**Product**
A tracked bomb disposal robot: portable, remotely driven, with an arm, a claw and cameras. It inspects, grips and carries away suspect packages.

**Who needs it**
Police and army disposal teams. They bring it in a van, carry it to the start point and work from cover.

**Volume and cost**
- 150 a year.
- Premium product: dependability comes before price.

**Size and mass**
- Folded for transport: at most 1,150 mm long, 550 mm wide over everything, and 700 mm high without its antenna.
- 55 kg ready to run, for two people to carry.

**Driving**
- 2 km/h on the flat.
- 30° slopes and 150 mm kerbs.
- 50 mm clear under the hull.
- Two hours of mixed work on one charge.

**Handling packages**
- Claw tips reach 1,050 mm ahead of the tracks and 1,500 mm up.
- 8 kg payload, also at full reach.
- Grips objects up to 180 mm wide.
- A held load must not drop or sink when power fails.
- The arm must not need to move to find its position after switch-on.

**Seeing**
- The operator sees all round, ahead while driving, and what the claw is doing.

**Must fit**
- Runs at 24 V from the 12 V, 12 Ah sealed lead-acid batteries that teams already stock and charge (151 x 98 x 95 mm). These are changed without tools.
- 2.4 GHz radio link, with an M12 D-coded socket for the tether.
- Two outlets for the team's firing tools. No single fault may fire one.

**Environment**
- Rain, mud and grit; hosed clean afterwards.

**Open**
- Processes and suppliers are the designer's choice.

# The design

**What the load does to a light machine**

The hard requirement is 8 kg at full reach on a 55 kg robot. The machine tips about its first ground axle, so every kilogram far forward counts heavily. The arm must therefore be light, and the batteries, 7.4 kg for the pair, go to the rear of the hull.

Driving asks less. With about 59 kg on a 30° slope, gravity pulls with 58.8 x 9.81 x sin 30° = 288 N.

**Folding the reach into 1,150 mm**

The shoulder sits 263 mm up. The lower link lies rearward and the upper link comes forward over it. I use 355 mm and 535 mm between joints, plus a 250 mm telescope in the upper link. With 292 mm from wrist to claw tips, the straight arm reaches 1,170 mm ahead of the tracks and 1,695 mm up.

A fixed upper link is simpler. For 1,050 mm of reach with the same lower link it would be 665 mm long, and the folded claw would make the robot 1,171 mm long. It would also need several joints moving together to bring the claw straight in to a package. The telescope does that with one motor.

**Joints that stay put**

Folding back and reaching forward takes 180° at the shoulder and 170° at the elbow. A linear actuator on a crank loses its lever near the ends of such a swing. Planetary joints would each need a brake. I choose worm gears: a single-start worm, module 2 on 23 mm, has a lead angle of 5°, below the 6° friction angle of its greased flanks, so it locks itself. Turret, shoulder, elbow and wrist share this geometry, with hardened 42CrMo4 worms and bought bronze wheels of 35 teeth.

- **Shoulder.** At full stroke the load alone asks 8 x 9.81 x 1.382 = 108 N m. With the arm's weight I estimate 174. The drive gives 12 x 35 x 0.45 = 189 N m. The teeth then carry 189 / 0.035 = 5.4 kN, or 2.7 kN on each 6906 bearing. With the teeth's separating force and the worm's side thrust I estimate 3.4 kN on the worse one, which is rated 5 kN static. The torque is only 9 % over an estimate, so arm weight and drive torque must be measured; if the torque falls short, the motor needs a lower gear.
- **Elbow.** It has the same drive, against 81 N m from the load and roughly 120 in all.
- **Wrist.** A smaller motor gives 2.8 x 35 x 0.45 = 44 N m. The load asks 19.
- **Turret.** It also has 44 N m. On a 10° side slope the extended arm asks about 185 x sin 10° = 32. Beyond about 14° it must pull the load in before it slews. The crossed roller bearing sees 2 x 185 / 0.085 = 4.4 kN from the arm's moment, against 29.5 static. A pin stops it at 45° each way.

The lower link is two 8 mm plates of 6061. Even with the whole shoulder moment, they bend with about 42 MPa at their slimmest section. All nine gearmotors of arm, claw and camera head have multi-turn absolute encoders, so nothing moves to find its place.

**The telescope**

A stainless channel slides in bronze pads 91 mm apart. At full stroke the 8 kg load acts 638 mm beyond the outer pad. The pads then carry 550 and 629 N, and at a friction of 0.2 that costs 236 N. With the weight of slide and claw, and the twist because the claw sits 60 mm to one side, I estimate 420 N. A Tr8 x 1.5 screw with 0.51 N m gives 505 N at the same friction. The margin depends on grease, so a rubber wiper closes the beam's mouth and a sleeve covers the screw.

**A claw without slip rings**

Two parallelogram fingers are swung by a nut on a central screw, which passes through the hollow roll spindle. Both motors stay in the claw body, so no wire turns with the hand. A nut stroke of 31 mm opens the jaws to 200 mm. The nut pushes with 620 N. The jaw force is lowest in mid-stroke: 310 x 34.5 / 122.5 = 87 N. At a friction of 0.7 on the rubber linings the pair holds 122 N, and 8 kg weighs 78. Wet or muddy linings must still give 0.45, which is to be tested before release. Roll has 9.4 N m, enough for 8 kg hanging 110 mm off its axis.

**Tracks**

The front wheel is raised, with its axle at 188 mm, so a 150 mm kerb meets the belt below the axle and the belt climbs it. I drive this wheel and not the rear one, because the rear axle must slide to tension the belt. Eleven belt teeth stay in mesh. A 5 N m gearmotor with a spring brake drives through a 13 to 33 chain and gives 12.3 N m, or 217 N of pull a side.

Two 4 mm plates stand inside each belt, with wheel halves on both sides and toothed pulleys between them. To change a belt, the tension comes off, the outer wheel halves and guides are removed, and the belt slides outward. Two small wheels on a tail touch down once the nose has reared about 17°.

**Making 150 a year**

This volume doesn't pay for casting dies. Plates are laser cut, housings milled from 6061, and shafts turned. The hull is folded from 3 mm 5052 sheet and welded, under a 6 mm deck. Of the parts made for it, only the rubber belts and jaw linings need moulds. The chain guards and cable clamps are laser-sintered PA12. Bearings, gearmotors, worm wheels, timing pulleys, sockets and cameras are bought.

**Wires, power and firing**

The batteries stand in series under a lid with four thumb screws. Cables to the arm run outside in free loops with sealed plugs, so a damaged one is changed in the field. With the arm folded, the loops lie clear of the belts; other poses are to be tested.

The firing supply is isolated. It is live only with the stop button released, the key turned, and both processor and radio arming it. Each outlet stays shorted and cut off until both also fire it.

Three cameras serve the operator: one on the turret for driving, one on the claw, and a zoom camera on a rear post. The post's head pans 180° each way with 1 N m and tilts from 45° down to 70° up with 1.1 N m. It works only against seals, cables and a little imbalance.

**Order of building**

Track modules are built on their inner plates and bolted to the welded hull, and boards, radio and batteries go in. Turret and arm are built on the deck, which then closes the hull on its gasket. Lid, frame, camera head, tail and outside cables follow. The boards are undone from below and come out through the battery hatch.

**Check against the brief**

- Length 1,047 mm with tail, width 496 mm over the handles, height 625 mm without antenna: met.
- Mass: missed. I estimate 58.8 kg with wiring. A reel with a recovery strap would add 0.6 kg, and the brief doesn't ask for one, so I leave it out. At least 3.8 kg must still come off: metal from side plates, wheels and arm housings, whose strength must then be worked out again.
- Speed: 626°/s on a 56.6 mm radius is 2.2 km/h, met.
- Slope: 435 N of pull against 288 N, met on paper. Belt drag, grip (at least tan 30° = 0.58) and kerbs are to be tested.
- Clearance: 57 mm under the screw heads, met.
- Reach 1,170 mm and 1,695 mm: met. Opening 200 mm: met.
- 8 kg at full reach: missed. The shoulder's torque isn't proven yet, and I estimate that the robot tips from 6.3 kg at rest and about 5.3 kg in motion. At rest it stands with 8 kg to about 940 mm ahead. Some 3.1 kg of ballast at the transom would cure only the case at rest, and the mass is already over. The track modules must sit further forward on the hull, so that the tipping edge moves toward the load. Up to 1,150 - 1,047 = 103 mm fits the length and leaves 1,067 mm of reach. On the lightened robot I estimate that arm and 8 kg would still take about 85 % of the tipping moment there, over the controller's 80 %. So the first ground axle must also move forward within the modules; how far, for 8 kg in motion, has to be worked out. So has tipping sideways with the turret turned. A strain sensor under the deck and an inclinometer let the controller stop outward moves at 80 % of the tipping moment. That software is still to be written.
- Holding without power: missed on the roll axis, to be tested on the others. Worms hold turret, shoulder, elbow and wrist while their friction angle stays above 5°, and screws hold telescope and grip. The roll axis has neither worm nor brake, so a load gripped off its centre may turn the claw, and with it the nut on the grip screw, which can loosen the jaws. The roll motor must get a spring brake, with room in the motor cap and a supply through arm and wrist cables, whose cores are all taken. If the worms creep when shaken under load, their motors need brakes too.
- No movement to find position: met.
- Seeing: the views ahead and of the claw are met by their own cameras, and the all-round view by 360° of pan, except for a narrow strip behind the antenna and whatever a raised arm hides. These gaps stay open: the buyer must say whether turning the robot will do, or a fourth camera must cover them.
- Batteries: the pair takes 151 x 196 mm of a 181 x 198 mm hatch, with thumb screws and push-on tabs, met. Tether by an M12 socket wired to the D code, radio by a 2.4 GHz modem: met.
- Two hours: 12 Ah is the rating over 20 hours. Over two, such a battery gives about 9, or 4.5 A on average, while two track motors at rated load draw 15. To be tested on a real duty cycle. If that takes more, I'd ask the buyer whether a battery change halfway will do.
- Firing outlets: two, on the upper link's four-pole terminal strip, met.
- Firing safety and sealing: to be tested. A fault analysis must first show that no single fault fires an outlet.
- Cost: not costed.

Two weak spots remain. The shoulder and telescope need their grease kept up. Several cable loops bend tighter than their rated radius at the ends of travel, by my estimate to 43 % of it at worst. They must be lengthened or rerouted until they keep it.

**Open points**

The model that follows doesn't have these changes yet.

- Track position, first ground axle, roll brake, cable loops and tipping software hold up its release.
- So do the tests of firing safety, of the shoulder's torque, of wet jaw linings and of the worms under a shaken load.
- So does the mass, as two people must lift it.
- So does the battery question, until a real duty cycle shows two hours or the buyer accepts a change halfway.
- So do the gaps in the all-round view, until the buyer accepts turning the robot or a fourth camera covers them.

design.py (build123d, millimetres) builds the pieces and their assembly, and ends with product, the parts list, where each made piece names the folder of its shop programs. Part 1 of 5:

FILE: design.py
"""Tracked bomb disposal robot: two track modules, a hull, a six-axis arm with claw, and a pan and tilt camera."""
import functools
import math
from collections import namedtuple
from contextlib import contextmanager

from build123d import *


def on(points, z):
    return [(x, y, z) for x, y in points]


def polar(radius, angle):
    return (radius * math.cos(math.radians(angle)), radius * math.sin(math.radians(angle)))


def bolt_circle(d, count, start=0):
    return [polar(d / 2, start + 360 * k / count) for k in range(count)]


def corners(x, y, centre=(0, 0)):
    return [(centre[0] + i * x, centre[1] + k * y) for i in BOTH for k in BOTH]


# x runs to the rear. Pieces of the side view have x to the rear, y up and z to the robot's left.
X, Y, Z = Vector(1, 0, 0), Vector(0, 1, 0), Vector(0, 0, 1)
SIDE_VIEW = Location(Plane.XZ)
BOTH = (-1, 1)
CUT = Mode.SUBTRACT
ABOVE = (Align.CENTER, Align.CENTER, Align.MIN)
BELOW = (Align.CENTER, Align.CENTER, Align.MAX)
PITCH = {2: 0.4, 2.5: 0.45, 3: 0.5, 4: 0.7, 5: 0.8, 6: 1, 8: 1.25, 12: 1, 16: 0.75}  # ISO 261; M12 and M16 fine, for sockets
CLEAR = {2: 2.4, 2.5: 2.9, 3: 3.4, 4: 4.5, 5: 5.5, 6: 6.6, 8: 9}  # ISO 273 medium
SUNK = 2.24  # ISO 10642 head over thread diameter
LEAD_IN = 0.5
PRESS = 0.02  # interference of a bearing ring, bush or pin
DOWEL = 6  # ISO 2338 m6
MOTOR_FLAT = 0.5
SOCKET_BACK, SOCKET_NOSE = 4, 10
PLUGS = {12: (15, 17, 25, 36), 16: (23, 26, 38, 68)}  # by thread: ring across, ring's end, elbow's height, boot's length
GLANDS = {8: (1.25, 3, 9, 3.8), 12: (1.5, 6, 15, 6.8)}  # by thread: pitch, its length, height, bore
ARM_CABLES, MAST_CABLE, WRIST_CABLE = (7.4, 6.1), 6.1, 5
SECOND_OUTLET = (18, 9)  # of a twin plug: its end, and its place beside the boot
CLIP_REACH, CLIP_HEIGHT = 14, 4.5

# Bearings: bore, outside, width
BEARINGS = {"6808": (40, 52, 7), "6906": (30, 47, 9), "6805": (25, 37, 7), "6804": (20, 32, 7), "6801": (12, 21, 5), "7001": (12, 28, 8), "F6-14M": (6, 14, 5)}
BEARINGS_SOLD = {"6808": ("sealed ball bearing 6808-2RS C3, 40 x 52 x 7", 19, 13), "7001": ("angular contact ball bearing 7001 B, 40 degrees, 12 x 28 x 8", 14, 7),
                 "6906": ("sealed ball bearing 6906-2RS 30 x 47 x 9, static 5 kN", 27, 18), "F6-14M": ("grooved thrust ball bearing F6-14M, stainless, 6 x 14 x 5, static 2 kN", 1.3, 2),
                 "6801": ("sealed ball bearing 6801-2RS 12 x 21 x 5", 3.5, 2.5), "6804": ("sealed ball bearing 6804-2RS 20 x 32 x 7", 11, 7)}
# Gear motors: across, long, pilot, screws' circle, thread, count, shaft, its length, its end; as sold; grams
ENCODER = "batteryless multi-turn absolute encoder, RS-485, 5 to 12 V"
MOTORS = {
    "Arm motor": ((32, 115, 18, 26, 3, 4, 10, 17, "hexagon"), "planetary gear motor 32 mm, 24 V 80 W, 47 rpm, 12 N m", 560),
    "Wrist motor": ((22, 80, 10, 17, 2.5, 4, 6, 17, "hexagon"), "planetary gear motor 22 mm, 24 V 30 W, 70 rpm, 2.8 N m", 190),
    "Telescope motor": ((22, 72, 10, 17, 2.5, 2, 6, 17, "flat"), "planetary gear motor 22 mm, IP67, 24 V 30 W, 255 rpm, 0.93 N m", 160),
    "Roll motor": ((26, 92, 12, 20, 2.5, 4, 8, 22, "key"), "planetary gear motor 26 mm, 24 V 15 W, 10 rpm, 8 N m", 270),
    "Grip motor": ((22, 61, 10, 17, 2.5, 2, 6, 12.5, "tang"), "planetary gear motor 22 mm, 24 V 24 W, 200 rpm, 0.85 N m", 130),
    "Pan motor": ((16, 60, 6, 12, 2, 2, 3, 17, "flat"), "planetary gear motor 16 mm, 24 V 3 W, 10 rpm, 0.55 N m", 55),
    "Tilt motor": ((22, 60, 10, 17, 2.5, 2, 6, 25, "flat"), "planetary gear motor 22 mm, 24 V 4 W, 5 rpm, 1.2 N m", 115),
}
HEXAGONS, HEXAGON_LENGTH, TANG = {10: 8, 6: 5}, 10, 4  # across flats, by shaft
TANG_SLOT = TANG + 0.2  # the motor's tang floats in the grip screw's head
PINION_KEY, PINION_KEY_Z, PINION_KEY_FLOOR, PINION_KEY_TOP = (3, 3, 16), 13, 2.2, 5.4  # DIN 6885, one size up on the roll motor's 8 shaft, as that is sold

# Track modules, in the side view, z from the module's middle
TRACK_Y = 181
AXLE_Z, AXLE_STEP = 60, 225
GROUND_AXLES = [(k * AXLE_STEP, AXLE_Z) for k in range(4)]
DRIVE_AXLE, FIRST_AXLE, REAR_AXLE = (-120, 188), GROUND_AXLES[0], GROUND_AXLES[3]  # the belt wraps the driven front wheel by 147 degrees
GROUND_WHEEL, FRONT_WHEEL = (11, 43.8, 97), (14, 55.9, 124)  # ribs, radius over them (ISO 5294, H pitch), flange
WHEEL_FOOT, WHEEL_RIM, WHEEL_FLANGE, WHEEL_HOLE, WHEEL_RIB = 27, 11.5, 4, 12, 3.6
ROAD_RIM, ROAD_WEB = (-16, 16), (-1.5, 1.5)  # a toothed pulley between the side plates carries each ground wheel on the cleats
WHEEL_SCREWS = bolt_circle(28, 2)
BELT_WIDTH, BELT_THICK, BELT_TOOTH, BELT_CORD, BELT_TEETH = 76.2, 3.5, 2.3, 0.7, 155  # ISO 5296 section H300
BELT_PHASE = 0.1  # of a pitch
CORD_D, CORD_WIDTH, CORD_FLIGHTS = 0.8, 72, BELT_TEETH // 5  # the cords lie on flights of the mould, which leave fine grooves
CLEATS, CLEAT_HEIGHT, CLEAT_FOOT, CLEAT_TOP = 49, 12.7, 18, 10
TRACK_CIRCLES = [(*FIRST_AXLE, GROUND_WHEEL[1]), (*REAR_AXLE, GROUND_WHEEL[1]), (*DRIVE_AXLE, FRONT_WHEEL[1])]
FRAME_GAP, SIDE_THICK, SIDE_INSET = 44, 4, 5.6
ARCH_RADIUS, ARCH_TOP, NOSE_ARCH_DEPTH = 300, 46, 13
FRAME_BOTTOM = 26  # behind the ground wheels, 7.5 over the belt's teeth
FRAME_IN, FRAME_OUT = FRAME_GAP / 2, FRAME_GAP / 2 + SIDE_THICK
CUP_SPIGOT, CUP_FLANGE, HUB_D, HUB_SHOULDER, HUB_END = 56, 60, 43.5, 17.5, 30
TENSION_TRAVEL = (-7, 4)  # of the rear axle, to slacken and to take up
FRAME_BOLTS = [(73, 97), (335, 118), (591, 94)]
DUCT, DUCT_SPIGOT, DUCT_SEAL = (262, 128), 18, 1.6
HANDLE_AT, HANDLE_SPAN, HANDLE_HEIGHT, HANDLE_ROD, HANDLE_BEND, HANDLE_COLLAR = (276, 141), 112, 33, 10, 15, 3
HANDLE_SCREWS = [(HANDLE_AT[0] + s * HANDLE_SPAN / 2, HANDLE_AT[1]) for s in BOTH]
COVER_AT, COVER_SIZE, COVER_THICK = (47, 150), (194, 56), 3
COVER_SCREWS = [(x, s * 22.5) for x in (-82, 0, 82) for s in BOTH]
GUARD_RADII, GUARD_SCREWS = (49.5, 60.5), [polar(55, a) for a in (20, 160)]
RAIL_SPAN, RAIL_TOP, RAIL_HEIGHT, RAIL_SCREW_DROP = (62, 762), 2.5, 14, 11  # along and under the belt's upper run
RAIL_SCREWS, GUIDES, GUIDE_SCREW = (186, 300, 400), (83, 743), 9
RAIL_POCKETS, RAIL_WALL = [(102, 176), (196, 290), (310, 390), (410, 724)], 4.5
TENSION_BLOCK, TENSION_SCREWS, TENSION_WINDOW, SIGHT_HOLE = ((562, 604), (39, 85)), [(576, 53), (576, 79)], ((533, 560), (52, 94)), (576, 66)
SCRAPER_SCREWS, SCRAPER_BOTTOM, YOKE_NOSE = [(596, TENSION_BLOCK[1][0], s * 13) for s in BOTH], 25, 62
SCRAPER_LEAD_IN, SCRAPER_RECESS = 2.5, 6  # a belt that a stone lifts slides under it
CHAIN_PITCH, CHAIN_ROLLER, CHAIN_LINKS, CHAIN_Z, SPROCKETS = 8, 5, 56, 11, (13, 33)  # ISO 606 05B-1
CHAIN_PHASE = 0.38  # of a pitch
MOTOR_AXLE, MOTOR_HEAD, MOTOR_LENGTH, MOTOR_SCREWS = (3, 148), 26, 196, corners(15, 13)
CHAIN_TAKE_UP = (-0.5, 4)  # of the motor in its slots, for 1.7 % of wear; as set, the slack run sags 4
MOTOR_OFFSET = (MOTOR_AXLE[0] - DRIVE_AXLE[0], MOTOR_AXLE[1] - DRIVE_AXLE[1])
DRIVE_KEY, DRIVE_KEY_Z, CHAIN_GUARD_SCREWS = (6, 6, 28), -2, [(89, 15), (62, -64)]
SPROCKET_BACK, DRIVE_RIM = -4, (-21, 6)

# Hull
HULL_X, HULL_Y, HULL_BOTTOM, HULL_TOP, HULL_WALL, HULL_BEND = (15, 700), 125, 60, 166, 3, 4
HULL_IN, HULL_FLOOR = HULL_Y - HULL_WALL, HULL_BOTTOM + HULL_WALL
DECK_UNDER, DECK_TOP = 167, 173
GASKET, FOAM_GASKET, BATTERY_PAD = 1.2, 1.5, 20  # free thickness: squeezed 17, 33 and 20 %
NOSE_THICK, TRANSOM_THICK, LEDGE = 16, 10, 14
BOSS_FOOT = (44, 5)  # welded all round; it spreads a track module's moment over the wall
DECK_SCREW_X, CLIP_X = (50, 140, 230, 290, 400, 470, 545, 626), (545, 626)
END_SCREWS = [(x, y) for x in (HULL_X[0] + 11, HULL_X[1] - 5) for y in (-32, 32, 95)] + [(HULL_X[1] - 5, -95)]
NOSE_LAMP, STOP_BUTTON, MAIN_SWITCH, TETHER_SOCKET, AERIAL_SOCKET = (-62, 142), (82, 84), (75, 135), (-38, 100), (38, 145)
SOUND_HOLES = [(20 + y, 112 + z) for y, z in bolt_circle(14, 6)]  # blind, so the hull stays tight
LID_X, LID_Y, LID_TOP, LID_WALL = (487, 680), 105, 203, 3
LID_SCREWS = [(505, -115), (505, 115), (692, -60), (692, 60)]
HATCH = ((493, 674), (-99, 99))
BREATHERS, LID_BREATHERS = [(-72, 100), (-96, 100)], [(x, LID_Y, 191.5) for x in (614, 638)]  # air comes in low, and the batteries' gas leaves at the highest point
GAUGE_X, GAUGE_SIZE = 207, (30, 16, 6)  # under the deck, which the arm's moment bends behind the slewing ring
BATTERY, BATTERY_X = (151, 98, 95), 575  # IEC 61056-2, 12 V 12 Ah
PANEL, PANEL_THICK = ((342, 452), (-108, 84)), 4
PANEL_SCREWS = [(x, y) for x in (348, 446) for y in (-102, -12, 78)]
PANEL_SOCKETS = {"arm 1": (16, 418, -46, 180), "arm 2": (16, 424, 30, 195), "base": (12, 366, -20, 190), "lamp": (12, 366, -82, 180), "camera": (12, 372, 60, 170), "mast": (12, 400, -86, -20)}  # size, x, y, cable's way
ACCESSORY_SOCKETS, TOOL_SOCKET = [(384, -64), (386, -36)], (328, -100)
ARMING_SWITCH = (428, -8)
BOARD_THICK = 1.6
CONTROL_BOARD, POWER_BOARD, BOARD_Z = ((270, 470), (-106, 0)), ((338, 480), (8, 106)), 72
TRACK_PLUG_X, TRACK_PLUG_Y = 353, (27.35, 77.35)  # Mega-Fit headers
RADIO, RADIO_HEIGHT = ((262, 332), (14, 104)), 22
TIE_MOUNTS = {"minus rear": (620, -1, 134), "minus front": (530, -1, 134), "stop rear": (627, 1, 78), "stop front": (525, 1, 78), "nose": (130, -1, 120), "bow": (220, -1, 104),
              "plus rear": (620, 1, 142), "plus front": (530, 1, 142), "coax rear": (622, 1, 120), "coax middle": (510, 1, 122), "coax front": (400, 1, 124),
              "tether rear": (555, 1, 107), "tether middle": (480, 1, 103), "tether front": (400, 1, 102)}  # x, side, z
PINS = {  # the nets on each plug, from pin 1
    "supply": "VARM VARM VLOGIC GND GND GND",
    "link": "LEFT_FWD LEFT_REV LEFT_AMPS RIGHT_FWD RIGHT_REV RIGHT_AMPS TRACKS_ON RELEASE RUN VOLTS KEY_FEED",
    "left motor": "LEFT_A LEFT_B BRAKE GND",
    "right motor": "RIGHT_A RIGHT_B BRAKE GND",
    "arm 1": "TELESCOPE_A TELESCOPE_B WRIST_A WRIST_B ELBOW_A ELBOW_B ROLL_A ROLL_B GRIP_A GRIP_B ELBOW_A ELBOW_B",
    "arm 2": "ARM_12V GND BUS_P BUS_N ARM_12V GND CLAW_VIDEO GND TOOL_1 RETURN_1 TOOL_2 RETURN_2",
    "base": "SHOULDER_A SHOULDER_A SHOULDER_B SHOULDER_B BASE_12V GND BUS_P BUS_N",
    "mast": "PAN_A PAN_B TILT_A TILT_B MAST_12V ZOOM_TX ZOOM_VIDEO GND HEAD_LAMP GND BUS_P BUS_N",
    "lamp": "LAMPS GND",
    "camera": "CAMERA_12V GND DRIVE_VIDEO",
    "turret": "TURRET_A TURRET_B BASE_12V GND BUS_P BUS_N",
    "radio": "+12V GND TX RX DRIVE_VIDEO CLAW_VIDEO ZOOM_VIDEO GND MAY_ARM MAY_FIRE",
    "arming": "KEY_FEED KEY ARMED GND",
    "accessory": "EXTRA_12V GND BUS_P BUS_N",
    "gauge": "+5V GND MOMENT",
}
# The small bridges: a motor's rated amps, and the kilohms that hold it to 64 A over their number
SMALL_BRIDGES = {"TURRET": (1.3, 43), "WRIST": (1.3, 43), "TELESCOPE": (1.3, 36), "ROLL": (0.7, 75), "GRIP": (1.1, 47), "TILT": (0.2, 220), "PAN": (0.2, 220)}
TAIL_PIVOT, TAIL_END, TAIL_BRACKET, TAIL_HALF, TAIL_THICK = (742, 78), (838, 65), 24, 36, 5
TAIL_SCREWS = [(s * 16, z) for s in BOTH for z in (105, 145)]
TAIL_EYE, TAIL_RING = 28, (709, 126, TAIL_BRACKET)
TAIL_DOWEL, TAIL_DOWELS, TAIL_DOWEL_SUNK = (5, 24), [(TAIL_PIVOT[0] + s * 9.2, TAIL_PIVOT[1]) for s in BOTH], 7
TAIL_DOWEL_HOLE = TAIL_DOWEL[0] + 0.1  # in spacer and arm

# Worm gear set of turret, shoulder, elbow and wrist: wheel about z, worm along x
WORM_MODULE, WORM_TEETH, WORM_D, WORM_LENGTH, WORM_BACKLASH = 2, 35, 23, 30, 0.25
WORM_LEAD = math.pi * WORM_MODULE  # 5 degrees, under the greased flanks' friction angle of 6: it locks itself
WORM_Y = (WORM_MODULE * WORM_TEETH + WORM_D) / 2
WORM_SHOULDER, WORM_END, WORM_JOURNAL = 22, 29.5, 12
WHEEL_OUTSIDE, HOB_D, TIP_RELIEF = 75.5, 30, 0.3
# What a wheel turns, with DIN 6885 keyways and ISO 15 bearings: heavy at shoulder and elbow, light at turret and wrist
Output = namedtuple("Output", "face web hub hub_length shaft key_sides key_floor key_top bearing boss lip collar")
HEAVY = Output(face=18, web=10, hub=44, hub_length=29, shaft=30, key_sides=BOTH, key_floor=11, key_top=18.3, bearing="6906", boss=53, lip=42, collar=35)
LIGHT = Output(face=10, web=4, hub=37, hub_length=30, shaft=25, key_sides=(1,), key_floor=8.5, key_top=15.8, bearing="6805", boss=46, lip=33, collar=28.6)
KEY_WIDTH = 8
WHEEL_KEY, TURRET_KEY, HUB_KEY, HUB_KEY_Z = (KEY_WIDTH, 7, 28), (KEY_WIDTH, 7, 20), (KEY_WIDTH, 7, 16), 32.9
CARRIER_X, CARRIER_HALF, FLANGE_THICK, FLANGE_SPIGOT, PRELOAD_SHIM = (-34, 31.5), (18, 21), 5, 2, 0.5
CARRIER_SCREWS, FLANGE_SCREWS = corners(13, 13, (0, WORM_Y)), corners(16, 13)
CARRIER_DOWELS, DOWEL_SUNK, DOWEL_PROUD = [(s * 17, WORM_Y) for s in BOTH], 5.1, 2.9

# Gear housings, in the side view
BOX_RADIUS, BOX_ROOM, BOX_SIDE, BOX_FLOOR, BOX_RIM, EDGE_CHAMFER = 50, 43, 25, 21, -22, 1.5
BOX_SEAT, COVER_LIP, LIP_PLAY = 23.5, 3, 0.05
BEAM_HALF, BEAM_ROOM = 26, 21
BOX_SCREW_RADIUS, BEAM_SCREW_Y = 46.5, [WORM_Y + s * 23.2 for s in BOTH]
HUB_OUTSIDE, HUB_SEAL, HUB_FACE, HUB_SCREWS = 56, 26.6, 44, bolt_circle(40, 6)
SEAL_BORE, HUB_DOWEL_CIRCLE, HUB_DOWEL_LENGTH = 48, 44, 12
SHAFT_CAP, SHAFT_CAP_SEAT, SHAFT_THREAD = (33, 2.8), HUB_FACE - 3, (16, 2, 14)  # ISO 261; the caps draw both hubs onto the bearings

# Turret
TURRET_X, TURRET_D, TURRET_TOP, TURRET_THICK = 125, 190, 186, 11
SLEW = (55, 85, 120, 15)  # crossed roller bearing: bore, rollers' circle, outside, width
SLEW_INNER, SLEW_OUTER = bolt_circle(65, 8, 22.5), bolt_circle(105, 8, 22.5)
DISH_SCREWS, DISH_DEPTH = [p for p in SLEW_OUTER if p[1] < 40], 16
TURRET_SWING, TURRET_STOP_RADIUS, TURRET_STOP = 45, 66, (8, 14)  # an ISO 2338 pin in the deck, in a groove under the plate
POSTS, POST_HEIGHT = [(-25, s * 82) for s in BOTH], 32
BULLET_D, BULLET_LENGTH = 44, 72

# Arm
SHOULDER = (70, 263)
LOWER_LENGTH, UPPER_LENGTH = 355, 535
LOWER_ANGLE, UPPER_ANGLE, CLAW_ANGLE = 4, -5, 14  # the stowed pose, from +x
BASE_BOTTOM, BASE_END, BASE_STEP = TURRET_TOP - SHOULDER[1], 180, -20
BASE_SCREWS = [(x, BASE_BOTTOM, s * 12) for x in (-25, 0, 130) for s in BOTH]
BASE_SOCKET, BASE_CLAMP = (112, -34), (62, -58)
BASE_TOP_SCREWS = [(0, BOX_RADIUS, s * 9) for s in BOTH]
BASE_COVER_SCREWS = [*(polar(BOX_SCREW_RADIUS, a) for a in (30, 90, 150)), (-46.5, -20), (-45, -72), (40, -72), (105, -72), (175, -72), (175, -25), (105, -23)]
LINK_THICK, BRIDGE_SCREWS, LINK_CLAMPS = 8, [(120, 0), (146, 0)], [(162, 0), (315, 0)]
LINK_POCKETS, LINK_POCKET_DEPTH = [((50, 15), (102, 14)), ((176, 12), (296, 9))], 3  # both ends: x and half the height
CLAMP_THICK, CLAMP_SPREAD = 11, 8
BEAM_END, BEAM_SEAM, NECK_END = -400, -190, 134.5
ELBOW_COVER_SCREWS = [*(polar(BOX_SCREW_RADIUS, a) for a in (200, 270, 340)), (46.5, 40), (10, BEAM_SCREW_Y[1]), *((x, y) for x in (-90, -182) for y in BEAM_SCREW_Y)]
BEAM_COVER_SCREWS = [(x, y) for x in (-198, -298, -360, -392) for y in BEAM_SCREW_Y]
WRIST_COVER_SCREWS = [*(polar(BOX_SCREW_RADIUS, a) for a in (200, 255, 340)), (-46.5, 35), (-10, BEAM_SCREW_Y[1]), (55, BEAM_SCREW_Y[1]), *((128, y) for y in BEAM_SCREW_Y)]
JUNCTION_X, JUNCTION_OUT = (-186, -128), 77
JUNCTION_SOCKETS = [(JUNCTION_X[1], WORM_Y + s * 13, 62) for s in (1, -1)]
JUNCTION_SCREWS = corners(25.5, 15, (sum(JUNCTION_X) / 2, WORM_Y))
TERMINALS_AT, TERMINAL_SCREWS, HOOK_AT = (-224, WORM_Y), [(-15, -10), (15, -10)], (-278, WORM_Y - 2)
BEAM_SOCKETS = [(-374, WORM_Y + BEAM_HALF, 13), (-346, WORM_Y + BEAM_HALF, 13)]
SOCKET_PLATE = (48, 20, 0.5)
WRIST_CLIP = (88, WORM_Y - BEAM_HALF, 1)
MOUNT_SCREWS = [(-BOX_RADIUS, y, 0) for y in (6, 24)]  # they blank the threads for a tool mount
WRIST_LEAD_HOLE, TERMINAL_HOLE, GROMMET_HOLE = (65, WORM_Y - BEAM_HALF, 1), (TERMINALS_AT[0] - 12, WORM_Y + 10), 8
TEE_INLET, TEE_OUTLET = (9, -CLIP_HEIGHT, CLIP_REACH), (-1, -16, CLIP_REACH)  # from that hole

# Telescope, y from the beam's middle
STROKE, SLIDE_X, SLIDE_HALF, SLIDE_Z, SLIDE_WALL = 250, (-445, -39), 19.5, (-20.3, 3.7), 2  # 1.5 clear of motor and gears
SLIDE_SCREWS = [(x, -9) for x in (98, 117)]  # x and z in the wrist housing
PADS, PAD_LENGTH, PAD_SCREW_Z = (-298, -389), 16, 18  # greased; at full stroke with 8 kg and a friction of 0.2 the slide needs 420 N
# Beside each pad a tenon of the cover enters the beam's wall, which the slide's twist presses outward: long, wide, high
TENON, MORTISE = (24, 2, 2), (24.6, 2.2, 2.3)
TENON_X, TENON_Y, TENON_LEAD_IN = (-282, -376), 23.8, 0.3
SEAM_LAP = (8, 1)  # wide, thick
SEAL_THICK, LOOM_HOLE, DRAIN = 3, (14.5, 14), (-201, WORM_Y - BEAM_HALF, -9)
TELESCOPE_GEARS, SMALL_GEAR_FACE = (0.8, 32, 18), 6
SCREW_AT, SCREW_LEAD, SCREW_X, SCREW_TIP = (-12, 12), 1.5, (-468, -174), 3
SCREW_MOTOR_AT = tuple(a + b for a, b in zip(SCREW_AT, polar(TELESCOPE_GEARS[0] * sum(TELESCOPE_GEARS[1:]) / 2 + 0.15, -48)))
THRUST_X, THRUST_SCREWS = (-204, -190), [(-197, 1.5), (-222, 1.5)]
# The screw runs inside a push rod, and that inside a sleeve, which the nut draws out through the wiper over the last 80 of the stroke
NUT_X, ROD, ROD_X = (-222, -204.5), (11, 9), (-481, -216.5)
ANCHOR_END, ANCHOR_SPIGOT, ANCHOR_SCREWS, ROD_SCREW = -497, 7, (-493, -485), -477.5
SLEEVE, SLEEVE_X, SLEEVE_NOSE, SLEEVE_COLLAR = (14, 13), (-399.2, -204.5), 7, (16, 3)
SLEEVE_TRAVEL = THRUST_X[0] - SLEEVE_COLLAR[1] - PADS[0] - PAD_LENGTH / 2

# Claw: x along the roll axis from the wrist axis, y across the fingers
CLAW_OFFSET, CLAW_SIDE, CLAW_X, CLAW_Y = 60, 26, (-30, 48), (-64, 25)
CLAW_SCREWS, CLAW_DOWELS = corners(8, 18.5), [(s * 19, 0) for s in BOTH]
CLAW_END_SCREWS = [(y, s * 21) for y in (20, -59) for s in BOTH]
ROLL_GEAR, ROLL_PINION, ROLL_WEB, ROLL_KEY = (1, 42, 8), (1, 34, 8), 32, (4, 4, 12)  # module, teeth, width
ROLL_GEAR_X, ROLL_KEY_TOP, PINION_SCREW_Z = ROLL_WEB + 5, 11.8, 13.5
ROLL_MOTOR_Y = -ROLL_GEAR[0] * (ROLL_GEAR[1] + ROLL_PINION[1]) / 2
SPINDLE_SEATS, SPINDLE_HEAD, SPINDLE_FLAT = (22, 55), (65, 83), 11.5
CAP_END, CAP_RADIUS, CLAW_SOCKET = -76, 17.5, (-46, -18)
CLAW_CAMERA, CLAW_CAMERA_ANGLE, CLAW_CAMERA_SCREWS = (29, -58), 16, [(12, -58), (27, -58)]
KNUCKLES, JAW_PINS = [(104, 58.5), (104, 73)], [(222, 23.5), (222, 38)]
FINGER_WIDTH, FINGER_THICK, FINGER_Z, YOKE_THICK, YOKE_SCREWS = 10, 4, 9.25, 5, [(75, -11), (75, 11)]
JAW_TANG, JAW_SIDE, JAW_TIP = 7, 15, 292
JAW_LINING = 1.5
CROSSHEAD, GRIP_STROKE, GRIP_THREAD = (90, 24), 31, (SPINDLE_HEAD[1], 129)
GRIP_HEAD, GRIP_JOURNAL = 17, 7.95  # the journal runs in both bushes, and the thread runs out into it
CROSSHEAD_X = (85.5, 97.5)  # with the jaws shut it has 1.5 left to the spindle's bush, so the screw squeezes them

# Rear frame
FRAME_X, FRAME_Y, FRAME_TOP, RUNG_Y, TUBE, TUBE_WALL = (580, 672), 115, 408, 75, 13, 1.5
FOOT_HEIGHT, FOOT_FLOOR, FOOT_SCREW = 24, 4, 12.5
CLAMP_SCREWS, CLAMP_GAP = corners(12, 15), 0.5
ANTENNA_AT, ANTENNA_LENGTH, ANTENNA_BANDS = (643, 52), 480, (183, 271)

# Camera head: z from the floor, x and y from the pan axis
MAST, MAST_D, MAST_BORE, MAST_Z, MAST_CLAMP_Z = (562, -168), 54, 48, (294, 395, 425), 362
MAST_SCREW, MAST_SCREW_HEAD = 10, MAST_D / 2 + 10.5
MAST_WEB, COLLAR_TOP, COLLAR_SCREWS = 392, 447, bolt_circle(60, 3, 60)
PAN_GEARS, PAN_GEAR_Z, PAN_BORE = (0.5, 38, 19), 397, 8
MAST_GROOVES = (309, 410, 417)
# Pan stop: a pin under the spindle pushes the lug of a loose ring to either end of a notch in the collar
PAN_SWING, PAN_STOP_RADIUS, PAN_PIN, PAN_PIN_PROUD = 180, 16.5, (3, 8), 3
PAN_RING, PAN_LUG, PAN_LUG_RADIUS, PAN_GROOVE_DEPTH = (29.4, 24, 3), 5, 19, 2.7
PAN_LOST = math.degrees(math.asin((PAN_PIN[0] + PAN_LUG) / 2 / PAN_STOP_RADIUS))
PAN_MOTOR_X = PAN_GEARS[0] * (PAN_GEARS[1] + PAN_GEARS[2]) / 2
PAN_SEAL, MAST_DRAIN = (41, 7), (0, 13.5, 0)  # shaft and fitted width of V-ring VA-40
BARREL_Z, BARREL_D, BARREL_HALF, BARREL_BORE, NECK_SCREW = 482, 52, 28, 34, 15
BARREL_SCREWS = bolt_circle(43, 3, 90)
TILT_RISE, ARM_RADIUS, ARM_DEPTH, ARM_WALL = 79.5, 28, 24, 5.5
ARM_COVER_SCREWS = [(s * 6, 40) for s in BOTH]
PULLEY_TEETH, PULLEY_PITCH, TILT_BELT_TEETH, PULLEY_Z = 30, 3, 83, 34  # HTD 3M
PULLEY_PLUGS = [(ARM_RADIUS, y, PULLEY_Z + 12) for y in (0, TILT_RISE)]  # holes that reach the pulleys' set screws
CAMERA_X, CAMERA_HALF, CAMERA_SIDE, CAMERA_WALL, CAMERA_LID = (-50, 45), 26, 25, 6, 3
CAMERA_LID_SCREWS = [(x, s * 21) for x in (-41, 41) for s in BOTH]
LENS_Y, BEZEL_THICK, BEZEL_SCREWS = -1, 2, corners(20.5, 20.5)
ZOOM_SCREWS, HEAD_LAMP_SCREWS, TRUNNION_SCREWS = [(-25, 0), (5, 0)], [(-10, 0), (10, 0)], bolt_circle(17, 2)


# ---------------------------------------------------------------- features that many pieces share


def facing(point, out):
    return Location(Plane(point, z_dir=out))


def drill(points, out, d, depth):
    """Plain holes into the face that looks along out."""
    with Locations(*[facing(p, out) for p in points]):
        Cylinder(d / 2, depth, align=BELOW, mode=CUT)


def tap(points, out, d, depth):
    """Blind threads, drilled two pitches deeper."""
    drill(points, out, d, depth)
    drill(points, out, d - PITCH[d], depth + 2 * PITCH[d])


def ream(points, out, d, depth):
    """Blind holes for dowels that go that deep; the drill goes on past the reamer, round the dowel's chamfer."""
    drill(points, out, d, depth - 0.05 * round(d))
    drill(points, out, round(d - 0.3, 1), depth - 0.05 * round(d) + 0.55)


def seat(point, out, d, depth):
    """A bore with a lead-in."""
    drill([point], out, d, depth)
    with Locations(facing(point, out)):
        Cone(d / 2, d / 2 + LEAD_IN, LEAD_IN, align=BELOW, mode=CUT)


def sink(points, out, d, depth):
    """Clearance holes for ISO 10642 countersunk screws."""
    drill(points, out, CLEAR[d], depth)
    with Locations(*[facing(p, out) for p in points]):
        Cone(d / 2, SUNK * d / 2, (SUNK - 1) * d / 2, align=BELOW, mode=CUT)


def block(x, y, z, radius=0, mode=Mode.ADD, plane=Plane.XY):
    """A block between limits; its upright edges may be rounded."""
    with BuildSketch(plane.offset(z[0]), mode=Mode.PRIVATE) as plan:
        with Locations((sum(x) / 2, sum(y) / 2)):
            if radius:
                RectangleRounded(x[1] - x[0], y[1] - y[0], radius)
            else:
                Rectangle(x[1] - x[0], y[1] - y[0])
    extrude(plan.sketch, z[1] - z[0], dir=plane.z_dir, mode=mode)


def pad(face, z0, z1, mode=Mode.ADD, plane=Plane.XY):
    extrude(face.moved(plane.offset(z0).location), z1 - z0, dir=plane.z_dir, mode=mode)


def arc_slot(radius, middle, half, width, z0, z1):
    """A round-ended groove about z, half degrees to each side of the angle middle."""
    with BuildSketch(mode=Mode.PRIVATE) as slot:
        SlotArc(Edge.make_three_point_arc(*(polar(radius, middle + k * half) for k in (-1, 0, 1))), width)
    pad(slot.sketch, z0, z1, CUT)


def outline(*points):
    """A face through corners (x, y) or (x, y, radius)."""
    face = Face(Wire.make_polygon([p[:2] for p in points]))
    for x, y, *radius in points:
        if radius:
            face = face.fillet_2d(radius[0], [face.vertices().sort_by_distance((x, y, 0))[0]])
    return face if face.normal_at().Z > 0 else -face


def turned(outside, inside=(), edge=LEAD_IN):
    """Revolves steps (diameter, from z, to z) about z, with a lead-in at both ends of outside and bore."""
    def side(steps, way):
        points = [(d / 2, z) for d, z0, z1 in steps for z in (z0, z1)]
        (r0, z0), (r1, z1) = points[0], points[-1]
        return [(r0 + way * edge, z0), (r0, z0 + edge), *points[1:-1], (r1, z1 - edge), (r1 + way * edge, z1)] if edge else points
    bore = side(inside, 1) if inside else [(0, outside[0][1]), (0, outside[-1][2])]
    revolve(outline(*side(outside, -1), *bore[::-1]).moved(SIDE_VIEW), Axis.Z)


def wrap(circles):
    """The line round circles (x, y, radius), listed anticlockwise: a straight from each, then the arc on the next."""
    normals = []
    for (x0, y0, r0), (x1, y1, r1) in zip(circles, circles[1:] + circles[:1]):
        normals.append(math.degrees(math.atan2(y1 - y0, x1 - x0) - math.acos((r0 - r1) / math.hypot(x1 - x0, y1 - y0))))
    spot = lambda c, a: Vector(*c[:2]) + Vector(polar(c[2], a))
    edges = []
    for here, there, a, b in zip(circles, circles[1:] + circles[:1], normals, normals[1:] + normals[:1]):
        edges += [Edge.make_line(spot(here, a), spot(there, a)), Edge.make_three_point_arc(spot(there, a), spot(there, a + (b - a) % 360 / 2), spot(there, b))]
    return edges


def hull(*circles):
    return Face(Wire(wrap(list(circles))))


def stations(circles, count, shift=0):
    """Even places along that line, x along it and y inward."""
    edges = wrap(circles)
    places = []
    for k in range(count):
        s = (k + shift) * sum(e.length for e in edges) / count
        for e in edges:
            if s <= e.length:
                break
            s -= e.length
        way = e % (s / e.length)
        places.append(Location(e @ (s / e.length), math.degrees(math.atan2(way.Y, way.X))))
    return places


def gear_face(module, teeth, backlash):
    """Involute teeth of 20 degrees, the first on +x."""
    pitch = module * teeth / 2
    base, root, tip = pitch * math.cos(math.radians(20)), pitch - 1.25 * module, pitch + module
    involute = lambda r: math.tan(math.acos(base / r)) - math.acos(base / r)
    half = lambda r: math.degrees((math.pi * module / 2 - backlash) / (2 * pitch) + involute(pitch) - involute(max(r, base)))
    foot = max(root, base)
    edges = []
    for k in range(teeth):
        at = lambda r, s, n=0: polar(r, 360 * (k + n) / teeth + s * half(r))
        for s in BOTH:
            edges.append(Edge.make_three_point_arc(at(foot, s), at((foot + tip) / 2, s), at(tip, s)))
            if foot > root:
                edges.append(Edge.make_line(at(root, s), at(foot, s)))
        edges += [Edge.make_line(at(tip, -1), at(tip, 1)), Edge.make_line(at(root, 1), at(root, -1, 1))]
    return Face(Wire(edges))


def spur_gear(module, teeth, width, bore, hub, length, screw, screw_z=None):
    """Teeth from z = 0, then a hub with a set screw on +x."""
    with BuildPart() as gear:
        pad(gear_face(module, teeth, 0.1 * module), 0, width)
        turned([(hub, 0, length)])
        drill([(0, 0, length)], Z, bore, length)
        drill([(hub / 2, 0, screw_z or (width + length) / 2)], X, screw, hub / 2 if bore > 5 else hub)
    return gear.part


def sleeve(outside, bore, length, edge=0.3):
    with BuildPart() as part:
        turned([(outside, 0, length)], [(bore, 0, length)] if bore else (), edge)
    return part.part


# ---------------------------------------------------------------- standard parts


def hexagon(across, z0, z1, mode=Mode.ADD):
    pad(outline(*bolt_circle(across / math.cos(math.pi / 6), 6)), z0, z1, mode)


def make_screw(standard, d, length):
    key = {2: 1.3, 2.5: 1.5, 3: 2, 4: 2.5, 5: 3, 6: 4, 8: 5}[d]
    cap = {2: 3.8, 2.5: 4.5, 3: 5.5, 4: 7, 5: 8.5, 6: 10, 8: 13}[d]
    tip = [(0, -length), (0.4 * d, -length), (d / 2, 0.1 * d - length)]
    dome = min(0.95 * d, 0.875 * d + 0.375 * (d < 6))
    head = {"ISO4762": [(d / 2, 0), (cap / 2, 0), (cap / 2, 0.9 * d), (0.45 * cap, d)],
            "ISO7380": [(d / 2, 0), (dome, 0), (dome, 0.08 * d), (0.8 * dome, 0.4 * d, 0.6 * d), (0.39 * d, 0.55 * d)],
            "ISO10642": [(d / 2, (1 - SUNK) * d / 2), (SUNK * d / 2, 0)],
            "ISO4017": [(d / 2, 0)], "ISO4026": [(d / 2, 0)]}[standard]
    top = head[-1][1]
    with BuildPart() as screw:
        revolve(outline(*tip, *head, (0, top)).moved(SIDE_VIEW), Axis.Z)
        if standard == "ISO4017":
            hexagon(cap, 0, 0.66 * d)
        else:
            hexagon(d / 2 if standard == "ISO4026" else key, top - 0.4 * d, top, CUT)
    return screw.part


def make_inner_ring(bore, outside, width):
    return sleeve(bore + 0.32 * (outside - bore), bore, width, 0)


def make_outer_ring(bore, outside, width):
    return sleeve(outside, bore + 0.32 * (outside - bore) + 0.5, width)


def make_housing_washer(bore, outside, height):
    return sleeve(outside, bore + 0.2, 0.3 * height, 0)


def make_shaft_washer(bore, outside, height):
    """With the thrust bearing's balls and cage."""
    with BuildPart() as washer:
        turned([(outside - 0.2, 0.3 * height, height)], [(bore, 0.3 * height, height)], 0)
    return washer.part


def make_dowel(d, length):
    return sleeve(d, 0, length, 0.1 * d)


def make_o_ring(bore, cord):
    with BuildPart() as ring:
        Torus((bore + cord) / 2, cord / 2)
    return ring.part


def make_key(width, height, length):
    """DIN 6885 A, its length along z and its height from x = 0."""
    with BuildPart() as key:
        with BuildSketch(Plane.YZ):
            SlotOverall(length, width, rotation=90)
        extrude(amount=height)
    return key.part


def make_square_key(width, height, length):
    """DIN 6885 B."""
    with BuildPart() as key:
        block((0, height), (-width / 2, width / 2), (-length / 2, length / 2))
    return key.part


def keyseat(floor, z, width, length, side=1):
    with BuildSketch(Plane((side * floor, 0, 0), side * Y, side * X), mode=Mode.PRIVATE) as seat:
        with Locations((0, z)):
            SlotOverall(length, width, rotation=90)
    extrude(seat.sketch, width, mode=CUT)


def make_motor_case(d, length, pilot, circle, screw, count, shaft, reach, end):
    """A gear motor behind its face at z = 0."""
    with BuildPart() as case:
        turned([(d - 1, -length, 10 - length), (d, 10 - length, -0.4 * length), (d - 1, -0.4 * length, 1 - 0.4 * length), (d, 1 - 0.4 * length, 0), (pilot - 0.05, 0, 1.5)])
        drill([(0, 0, 1.5)], Z, shaft + 0.05, 9.5)
        drill(on(bolt_circle(circle, count), 0), Z, screw, 6)
    return case.part


def make_motor_shaft(d, length, pilot, circle, screw, count, shaft, reach, end):
    """Its output; a flat or key lies on +x."""
    with BuildPart() as output:
        turned([(shaft, -8, reach - HEXAGON_LENGTH if end == "hexagon" else reach)], edge=0 if end == "hexagon" else 0.3)
        if end == "hexagon":
            hexagon(HEXAGONS[shaft] - 0.06, reach - HEXAGON_LENGTH, reach)
        elif end == "tang":
            for s in BOTH:
                block((-shaft, shaft), sorted((s * (TANG - 0.04) / 2, s * shaft)), (reach - 8, reach), mode=CUT)
        elif end == "key":
            keyseat(PINION_KEY_FLOOR, PINION_KEY_Z, PINION_KEY[0], PINION_KEY[2])
        else:
            block((shaft / 2 - MOTOR_FLAT, shaft), (-shaft, shaft), (3, reach), mode=CUT)
    return output.part


def make_socket(thread):
    """IEC 61076-2 panel socket, M12 or M16, turned to its key and set by its lock nut; the panel's face is z = 0."""
    with BuildPart() as socket:
        turned([(thread, -SOCKET_BACK, SOCKET_NOSE)])
        hexagon(thread + 3, 0, 3)
    return socket.part


def make_coupling_ring(thread):
    d, length = PLUGS[thread][:2]
    with BuildPart() as ring:
        turned([(d, 3.5, length)], edge=0.8)
        drill([(0, 0, 3.5)], -Z, thread, SOCKET_NOSE - 3.5)
        drill(on(bolt_circle(d + 0.6, 18), length - 4), Z, 1.6, length - 11)
    return ring.part


def make_plug(thread, angled):
    """The moulded body behind the ring; an angled one leaves along +x."""
    d, start, neck, tail = PLUGS[thread]
    r = d / 2 - 0.5
    ribs = [p for k in range(4) for p in ((r - 1 - 0.6 * k, tail * (0.6 + 0.1 * k)), (r - 1 - 0.6 * k, tail * (0.66 + 0.1 * k)), (r - 2.2 - 0.6 * k, tail * (0.67 + 0.1 * k)), (r - 2.2 - 0.6 * k, tail * (0.69 + 0.1 * k)))]
    with BuildPart() as boot:
        revolve(outline((0, 0), (r - 0.3, 0), (r - 0.3, 0.55 * tail), *ribs, (r - 4, tail), (0, tail)).moved(SIDE_VIEW), Axis.Z)
    with BuildPart() as plug:
        if angled:
            turned([(2 * r, start, neck + r + 1)], edge=1)
        with Locations(Location((0, 0, neck), (0, 90, 0)) if angled else (0, 0, start)):
            add(boot.part)
    return plug.part


def make_twin_plug():
    """One of its two cables leaves through the boot, the other through a short outlet beside it."""
    end, side = SECOND_OUTLET
    with BuildPart() as plug:
        add(make_plug(12, angled=True))
        pad(hull((0, PLUGS[12][2], 3.5), (side, PLUGS[12][2], 3.5)), 0, end, plane=Plane.YZ)
    return plug.part


def make_gland(thread):
    _, reach, height, bore = GLANDS[thread]
    with BuildPart() as gland:
        turned([(thread, -reach, 0), (thread + 2, 0, height)])
        hexagon(thread + 3, 0, height - 3)
        drill([(0, 0, height)], Z, bore, height + reach)
    return gland.part


def make_cable_clip(cable):
    """The screw is on the z axis; the cable runs along y."""
    with BuildPart() as clip:
        block((-5, CLIP_REACH), (-5, 5), (0, 1.5))
        with Locations((CLIP_REACH, 0, CLIP_HEIGHT)):
            Cylinder(CLIP_HEIGHT, 10, rotation=(90, 0, 0))
            Cylinder(cable / 2, 10, rotation=(90, 0, 0), mode=CUT)
        drill([(0, 0, 1.5)], Z, CLEAR[4], 1.5)
    return clip.part


# ---------------------------------------------------------------- track modules


def grown(circles, by):
    return [(x, y, r + by) for x, y, r in circles]


@functools.cache
def upper_run():
    """The belt's inner face where it leaves the front wheel: x to the rear along it, y outward."""
    run = wrap(TRACK_CIRCLES)[2]
    way = run @ 0 - run @ 1
    return Location(run @ 1, math.degrees(math.atan2(way.Y, way.X)))


def rail_holes():
    return [*RAIL_SCREWS, *(t + s * GUIDE_SCREW for t in GUIDES for s in BOTH)]


def shifted(points, by):
    return [(x + by[0], y + by[1]) for x, y in points]


def make_track_cords():
    with BuildPart() as cords:
        with BuildSketch():
            add(hull(*grown(TRACK_CIRCLES, BELT_CORD + CORD_D / 2)))
            add(hull(*grown(TRACK_CIRCLES, BELT_CORD - CORD_D / 2)), mode=CUT)
        extrude(amount=CORD_WIDTH / 2, both=True)
    return cords.part


def make_track():
    cords = grown(TRACK_CIRCLES, BELT_CORD)
    foot, top, side = BELT_CORD - BELT_THICK + 1.2, BELT_CORD - BELT_THICK - CLEAT_HEIGHT, BELT_WIDTH / 2
    with BuildPart() as cleat:
        pad(outline((-CLEAT_FOOT / 2, foot), (-CLEAT_TOP / 2, top), (CLEAT_TOP / 2, top), (CLEAT_FOOT / 2, foot)), -side, side)
        pad(outline((foot, 0.5 - side), (foot, side - 0.5), (top, side - 13), (top, 13 - side)), -CLEAT_FOOT, CLEAT_FOOT, Mode.INTERSECT, Plane.YZ)
    with BuildPart() as track:
        with BuildSketch():
            add(hull(*grown(TRACK_CIRCLES, BELT_THICK)))
            add(hull(*TRACK_CIRCLES), mode=CUT)
            with Locations(*stations(cords, BELT_TEETH, BELT_PHASE)):
                add(outline((-3.3, 0), (3.3, 0), (2.2, BELT_CORD + BELT_TOOTH), (-2.2, BELT_CORD + BELT_TOOTH)))
            with Locations(*stations(cords, CORD_FLIGHTS, (BELT_PHASE + 0.5) * CORD_FLIGHTS / BELT_TEETH)):
                Rectangle(1, 2 * BELT_CORD, align=(Align.CENTER, Align.MIN), mode=CUT)
        extrude(amount=side, both=True)
        with Locations(*stations(cords, CLEATS)):
            add(cleat.part)
        add(make_track_cords(), mode=CUT)
    return track.part


def wheel_half(ribs, radius, flange):
    """A flange with a ring of holes, and ribs that enter every second gap of the belt."""
    top = WHEEL_RIM + WHEEL_FLANGE
    with BuildPart() as wheel:
        with BuildSketch():
            with PolarLocations(radius - 8, ribs):
                Rectangle(16, WHEEL_RIB)
            Circle(radius - 14)
            fillet([v for v in vertices() if abs(math.hypot(v.X, v.Y) - radius + 14) < 0.01], 3.2)
            Circle(radius, mode=Mode.INTERSECT)
        extrude(amount=WHEEL_RIM)
        turned([(flange, WHEEL_RIM, top)], edge=0)
        turned([(HUB_D, HUB_SHOULDER + 7 - WHEEL_FOOT, 0)], edge=0)  # bears on the inner ring
        seat((0, 0, HUB_SHOULDER + 7 - WHEEL_FOOT), -Z, 40.05, HUB_END - HUB_SHOULDER - 6.8)
        drill(on(bolt_circle(2 * radius - 13, ribs, 180 / ribs), top), Z, WHEEL_HOLE, WHEEL_FLANGE)
        drill(on(WHEEL_SCREWS, top), Z, CLEAR[6], top)
    return wheel.part


def make_ground_wheel():
    return wheel_half(*GROUND_WHEEL)


def make_front_wheel():
    return wheel_half(*FRONT_WHEEL)


def make_wheel_hub():
    with BuildPart() as hub:
        turned([(40 + PRESS / 2, -HUB_END, -HUB_SHOULDER), (HUB_D, -HUB_SHOULDER, HUB_SHOULDER), (40 + PRESS / 2, HUB_SHOULDER, HUB_END)], [(18, -HUB_END, HUB_END)])
        for s in BOTH:
            tap(on(WHEEL_SCREWS, s * HUB_END), s * Z, 6, 15)
        keyseat(HUB_D / 2 - 3.5, DRIVE_KEY_Z, DRIVE_KEY[0], DRIVE_KEY[2])
    return hub.part


def make_bearing_cup():  # sliding seat H7 for the standing ring of ISO 15 bearing 6808
    with BuildPart() as cup:
        turned([(CUP_FLANGE - 0.05, HUB_SHOULDER, FRAME_IN), (CUP_SPIGOT - 0.05, FRAME_IN, FRAME_OUT)], [(52.01, HUB_SHOULDER, HUB_SHOULDER + 7), (48, HUB_SHOULDER + 7, FRAME_OUT)], 0.4)
    return cup.part


def side_plate():
    top = SIDE_THICK / 2
    ramp = wrap(grown(TRACK_CIRCLES, ARCH_RADIUS - SIDE_INSET - NOSE_ARCH_DEPTH))[4]
    with BuildPart() as plate:
        with BuildSketch():
            add(hull(*grown(TRACK_CIRCLES, -SIDE_INSET)))
            with Locations(ramp @ 0.5, *((x + AXLE_STEP / 2, ARCH_TOP - ARCH_RADIUS) for x, _ in GROUND_AXLES[:3])):
                Circle(ARCH_RADIUS, mode=CUT)
            with Locations(*GROUND_AXLES):
                Circle(GROUND_WHEEL[1] - SIDE_INSET)
            with Locations(DRIVE_AXLE):
                Circle(FRONT_WHEEL[1] - SIDE_INSET)
            with Locations(*((x, FRAME_BOTTOM) for x, _ in GROUND_AXLES)):
                Rectangle(GROUND_WHEEL[2], FRAME_BOTTOM, align=(Align.CENTER, Align.MAX), mode=CUT)
            with Locations(DRIVE_AXLE, *GROUND_AXLES[:3]):
                Circle(CUP_SPIGOT / 2, mode=CUT)
            with Locations((REAR_AXLE[0] + sum(TENSION_TRAVEL) / 2, AXLE_Z)):
                SlotCenterToCenter(TENSION_TRAVEL[1] - TENSION_TRAVEL[0], CUP_SPIGOT, mode=CUT)
        extrude(amount=top, both=True)
        drill(on(FRAME_BOLTS, top), Z, CLEAR[8], SIDE_THICK)
        drill([(upper_run() * Pos(t, -RAIL_SCREW_DROP, top)).position for t in rail_holes()], Z, CLEAR[4], SIDE_THICK)
        drill(on(TENSION_SCREWS, top), Z, CLEAR[5], SIDE_THICK)
        drill(on(shifted(COVER_SCREWS, COVER_AT), top), Z, 3, SIDE_THICK)
    return plate.part

def make_outer_side_plate():
    top = SIDE_THICK / 2
    with BuildPart() as plate:
        add(side_plate())
        block(*TENSION_WINDOW, (-top, top), 5, CUT)
        drill(on([SIGHT_HOLE], top), Z, 10, SIDE_THICK)
        block((COVER_AT[0] - 82, COVER_AT[0] + 82), (COVER_AT[1] - 17, COVER_AT[1] + 17), (-top, top), 10, CUT)  # reaches the chain
        drill(on(HANDLE_SCREWS, top), Z, CLEAR[5], SIDE_THICK)
        drill(on(shifted(GUARD_SCREWS, FIRST_AXLE), top), Z, 3, SIDE_THICK)
    return plate.part


def motor_slots(axle, top):
    with BuildSketch(mode=Mode.PRIVATE) as slots:
        with Locations(*shifted(MOTOR_SCREWS, (axle[0] + sum(CHAIN_TAKE_UP) / 2, axle[1]))):
            SlotCenterToCenter(CHAIN_TAKE_UP[1] - CHAIN_TAKE_UP[0], CLEAR[5])
    pad(slots.sketch, -top, top, CUT)


def make_inner_side_plate():
    top = SIDE_THICK / 2
    with BuildPart() as plate:
        add(side_plate())
        drill(on([DUCT], top), Z, DUCT_SPIGOT, SIDE_THICK)
        motor_slots(MOTOR_AXLE, top)
        drill(on(shifted(CHAIN_GUARD_SCREWS, DRIVE_AXLE), top), Z, CLEAR[4], SIDE_THICK)
    return plate.part


def cover_plate():
    length, height = COVER_SIZE
    with BuildPart() as cover:
        with BuildSketch():
            SlotOverall(length, 1.5 * height)
            Rectangle(length + 2, height, mode=Mode.INTERSECT)
            fillet([v for v in vertices() if abs(v.Y) > 1], 6)
        extrude(amount=COVER_THICK / 2, both=True)
        drill(on(COVER_SCREWS, COVER_THICK / 2), Z, CLEAR[3], COVER_THICK)
    return cover.part


def make_motor_cover():
    with BuildPart() as cover:
        add(cover_plate())
        sink(on(COVER_SCREWS, COVER_THICK / 2), Z, 3, COVER_THICK)
    return cover.part


def make_motor_plate():
    with BuildPart() as plate:
        add(cover_plate())
        motor_slots((MOTOR_AXLE[0] - COVER_AT[0], MOTOR_AXLE[1] - COVER_AT[1]), COVER_THICK / 2)
    return plate.part


def make_wheel_guard():
    with BuildPart() as guard:
        with BuildSketch():
            Circle(GUARD_RADII[1])
            Circle(GUARD_RADII[0], mode=CUT)
            with Locations((0, 8)):
                Rectangle(130, 80, align=(Align.CENTER, Align.MAX), mode=CUT)
            fillet(vertices(), 2)
        extrude(amount=COVER_THICK / 2, both=True)
        drill(on(GUARD_SCREWS, COVER_THICK / 2), Z, CLEAR[3], COVER_THICK)
    return guard.part


def make_slide_rail():
    with BuildPart() as rail:
        top, bottom = -RAIL_TOP, -RAIL_TOP - RAIL_HEIGHT
        start, end = RAIL_SPAN
        pad(outline((start, bottom), (end, bottom), (end, top - 3), (end - 10, top), (start + 10, top), (start, top - 3)), -FRAME_IN, FRAME_IN)
        for span in RAIL_POCKETS:
            block(span, (RAIL_WALL - FRAME_IN, FRAME_IN - RAIL_WALL), (RAIL_WALL - top, -bottom), 9, CUT, Plane.XZ)
        for s in BOTH:
            tap([(t, -RAIL_SCREW_DROP, s * FRAME_IN) for t in rail_holes()], s * Z, 4, 14)
    return rail.part


def make_track_guide():
    with BuildPart() as guide:
        pad(outline((-16, -8, 2), (16, -8, 2), (16, 32, 13), (-16, 32, 13)), 0, 24)
        block((-17, 17), (7, 33), (0, 13), mode=CUT)
        holes = [(s * GUIDE_SCREW, 0, 24) for s in BOTH]
        drill(holes, Z, CLEAR[4], 24)
        drill(holes, Z, 7.5, 4.5)
    return guide.part


def make_frame_spacer():
    return sleeve(16, 8.5, FRAME_GAP)


def make_stand_off():
    return sleeve(24, 8.5, TRACK_Y - FRAME_OUT - HULL_Y)


def make_cable_duct():
    gap = TRACK_Y - FRAME_OUT - HULL_Y
    with BuildPart() as duct:
        turned([(DUCT_SPIGOT - 0.3, -5, 0), (24, 0, gap - DUCT_SEAL), (DUCT_SPIGOT - 0.3, gap - DUCT_SEAL, gap + 5)], [(13, -5, gap - 5), (12, gap - 5, gap + 5)], 0.8)  # EN 60423 M12 x 1.5
    return duct.part


def make_tension_block():
    with BuildPart() as part:
        block(*TENSION_BLOCK, (-FRAME_IN, FRAME_IN), 2)
        start, end = TENSION_BLOCK[0]
        drill([(start, AXLE_Z, 0)], -X, 8, 18)
        drill([(end, AXLE_Z, 0)], X, CLEAR[8], end - start - 18)
        for s in BOTH:
            tap(on(TENSION_SCREWS, s * FRAME_IN), s * Z, 5, 10)
        tap(SCRAPER_SCREWS, -Y, 5, 14)
    return part.part


def make_tension_yoke():  # a fork round the rear pulley; its cheeks push the bearing cups
    half, side = FRAME_IN - 0.1, AXLE_Z - FRAME_BOTTOM
    with BuildPart() as yoke:
        pad(outline((6, -side), (6, side), (-16, side, 20), (-YOKE_NOSE, 10, 3), (-YOKE_NOSE, -10, 3), (-16, -side, 20)), -half, half)
        pad(hull((0, 0, CUP_FLANGE / 2), (20, 0, CUP_FLANGE / 2)), -half, half, CUT)
        block((-GROUND_WHEEL[1] - 3, 20), (-side, side), (-HUB_SHOULDER, HUB_SHOULDER), mode=CUT)
        drill([(-YOKE_NOSE, 0, 0)], -X, 8.5, 6)
    return yoke.part


def make_scraper():
    x, top = SCRAPER_SCREWS[0][:2]
    with BuildPart() as scraper:
        pad(outline((x - 22, 0, 4), (x + 4, -37, 3), (x + 28, -37, 3), (x + 28, 37, 3), (x + 4, 37, 3)), -top, -SCRAPER_BOTTOM, plane=Plane.XZ)
        chamfer(scraper.faces().sort_by(Axis.Y)[0].edges(), SCRAPER_LEAD_IN)
        holes = [(x, SCRAPER_BOTTOM, z) for _, _, z in SCRAPER_SCREWS]
        drill(holes, -Y, CLEAR[5], top - SCRAPER_BOTTOM)
        drill(holes, -Y, 9.5, SCRAPER_RECESS)
    return scraper.part


def make_handle():
    with BuildPart() as handle:
        with BuildLine(Plane.XZ):
            FilletPolyline((-HANDLE_SPAN / 2, 0), (-HANDLE_SPAN / 2, HANDLE_HEIGHT), (HANDLE_SPAN / 2, HANDLE_HEIGHT), (HANDLE_SPAN / 2, 0), radius=HANDLE_BEND)
        with BuildSketch():
            with Locations((-HANDLE_SPAN / 2, 0)):
                Circle(HANDLE_ROD / 2)
        sweep()
        tap([(s * HANDLE_SPAN / 2, 0, 0) for s in BOTH], -Z, 5, 10)
    return handle.part


def make_track_motor():  # its face on z = 0
    with BuildPart() as motor:
        block((-22, 28), (-20, 20), (0, MOTOR_HEAD), 5)
        with Locations(facing((28, 0, 21), X)):
            Cylinder(20, MOTOR_LENGTH - 28, align=ABOVE)
        drill([(0, 0, MOTOR_HEAD)], Z, 12.05, 16)
        drill(on(MOTOR_SCREWS, 0), -Z, 5, 11)
    return motor.part


def chain_radius(teeth):
    return CHAIN_PITCH / 2 / math.sin(math.pi / teeth)


def chain_circles():
    return [(0, 0, chain_radius(SPROCKETS[1])), (*MOTOR_OFFSET, chain_radius(SPROCKETS[0]))]


def sprocket_teeth(teeth, z):
    radius = chain_radius(teeth)
    with BuildSketch(mode=Mode.PRIVATE) as rim:
        Circle(radius + 1.6)
        with PolarLocations(radius, teeth):
            add(hull((0, 0, 0.51 * CHAIN_ROLLER), (3, 0, 0.51 * CHAIN_ROLLER + 1.2)), mode=CUT)
    pad(rim.sketch, z - 1.35, z + 1.35)


def make_track_motor_shaft():  # with its sprocket
    with BuildPart() as shaft:
        turned([(12, MOTOR_HEAD - 16, FRAME_IN + CHAIN_Z + 5)])
        sprocket_teeth(SPROCKETS[0], FRAME_IN + CHAIN_Z)
    return shaft.part


def drive_bore():
    drill([(0, 0, FRAME_IN)], Z, HUB_D + 0.02, FRAME_GAP)
    block((0, HUB_D / 2 + 2.8), (-DRIVE_KEY[0] / 2, DRIVE_KEY[0] / 2), (-FRAME_IN, FRAME_IN), mode=CUT)


def make_drive_sprocket():
    with BuildPart() as sprocket:
        sprocket_teeth(SPROCKETS[1], CHAIN_Z)
        turned([(56, SPROCKET_BACK, CHAIN_Z + 1.35)])
        drive_bore()
        drill([(0, 28, CHAIN_Z - 10)], Y, 5, 8)
    return sprocket.part


def timing_pulley(wheel, rim, thick, web, hub_end):
    """ISO 5294 H grooves; the key sets a tooth in line with each of the wheel's ribs."""
    ribs, radius, _ = wheel
    with BuildSketch() as grooves:
        with PolarLocations(radius, 2 * ribs, 90 / ribs):
            add(outline((-3, -2.1), (0.3, -3.3), (0.3, 3.3), (-3, 2.1)))
    with BuildPart() as pulley:
        turned([(2 * radius, *rim)], [(2 * (radius - thick), *rim)], 0)
        turned([(56, hub_end, web[0]), (2 * (radius - thick + 1), *web)], edge=0)
        pad(grooves.sketch, *rim, CUT)
        drive_bore()
        drill([(0, 28, web[0] - 5)], Y, 5, 8)
        drill([(0, radius, web[0] - 5)], Y, CLEAR[5], 8)
    return pulley.part


def make_drive_pulley():  # 11 teeth in mesh bear 0.3 MPa, and 0.8 at peak
    return timing_pulley(FRONT_WHEEL, DRIVE_RIM, 6, (SPROCKET_BACK - 4, SPROCKET_BACK), 0.2 - HUB_SHOULDER)


def make_road_pulley():
    return timing_pulley(GROUND_WHEEL, ROAD_RIM, 5, ROAD_WEB, ROAD_WEB[0] - 10)


def make_drive_chain():
    pins = stations(chain_circles(), CHAIN_LINKS, CHAIN_PHASE)
    with BuildPart() as chain:
        with BuildSketch(Plane.XY.offset(1.5), Plane.XY.offset(-3.2)):
            add(hull(*grown(chain_circles(), 2.6)))
            add(hull(*grown(chain_circles(), -2.6)), mode=CUT)
            with Locations(*pins):
                Circle(3.5)
        extrude(amount=1.7)
        with Locations(*pins):
            Cylinder(CHAIN_ROLLER / 2, 3)
    return chain.part


def make_chain_guard():
    half = FRAME_IN - 0.15
    room = [(0, 0, 47), (*MOTOR_OFFSET, 28.5)]
    with BuildPart() as guard:
        with BuildSketch():
            add(hull(*grown(room, 1.5)))
            add(hull(*((*p, 5) for p in CHAIN_GUARD_SCREWS)))
            add(hull(*room), mode=CUT)
            with Locations((MOTOR_OFFSET[0] + 30, MOTOR_OFFSET[1])):
                Rectangle(60, 42, mode=CUT)
        extrude(amount=half, both=True)
        drill([(0, 0, DRIVE_RIM[1] + 1)], Z, 2 * FRONT_WHEEL[1] + 3, FRAME_GAP)
        drill(on(CHAIN_GUARD_SCREWS, half), Z, 3.2, FRAME_GAP)
    return guard.part


def make_right_chain_guard():
    return mirror(make_chain_guard(), Plane.XY)
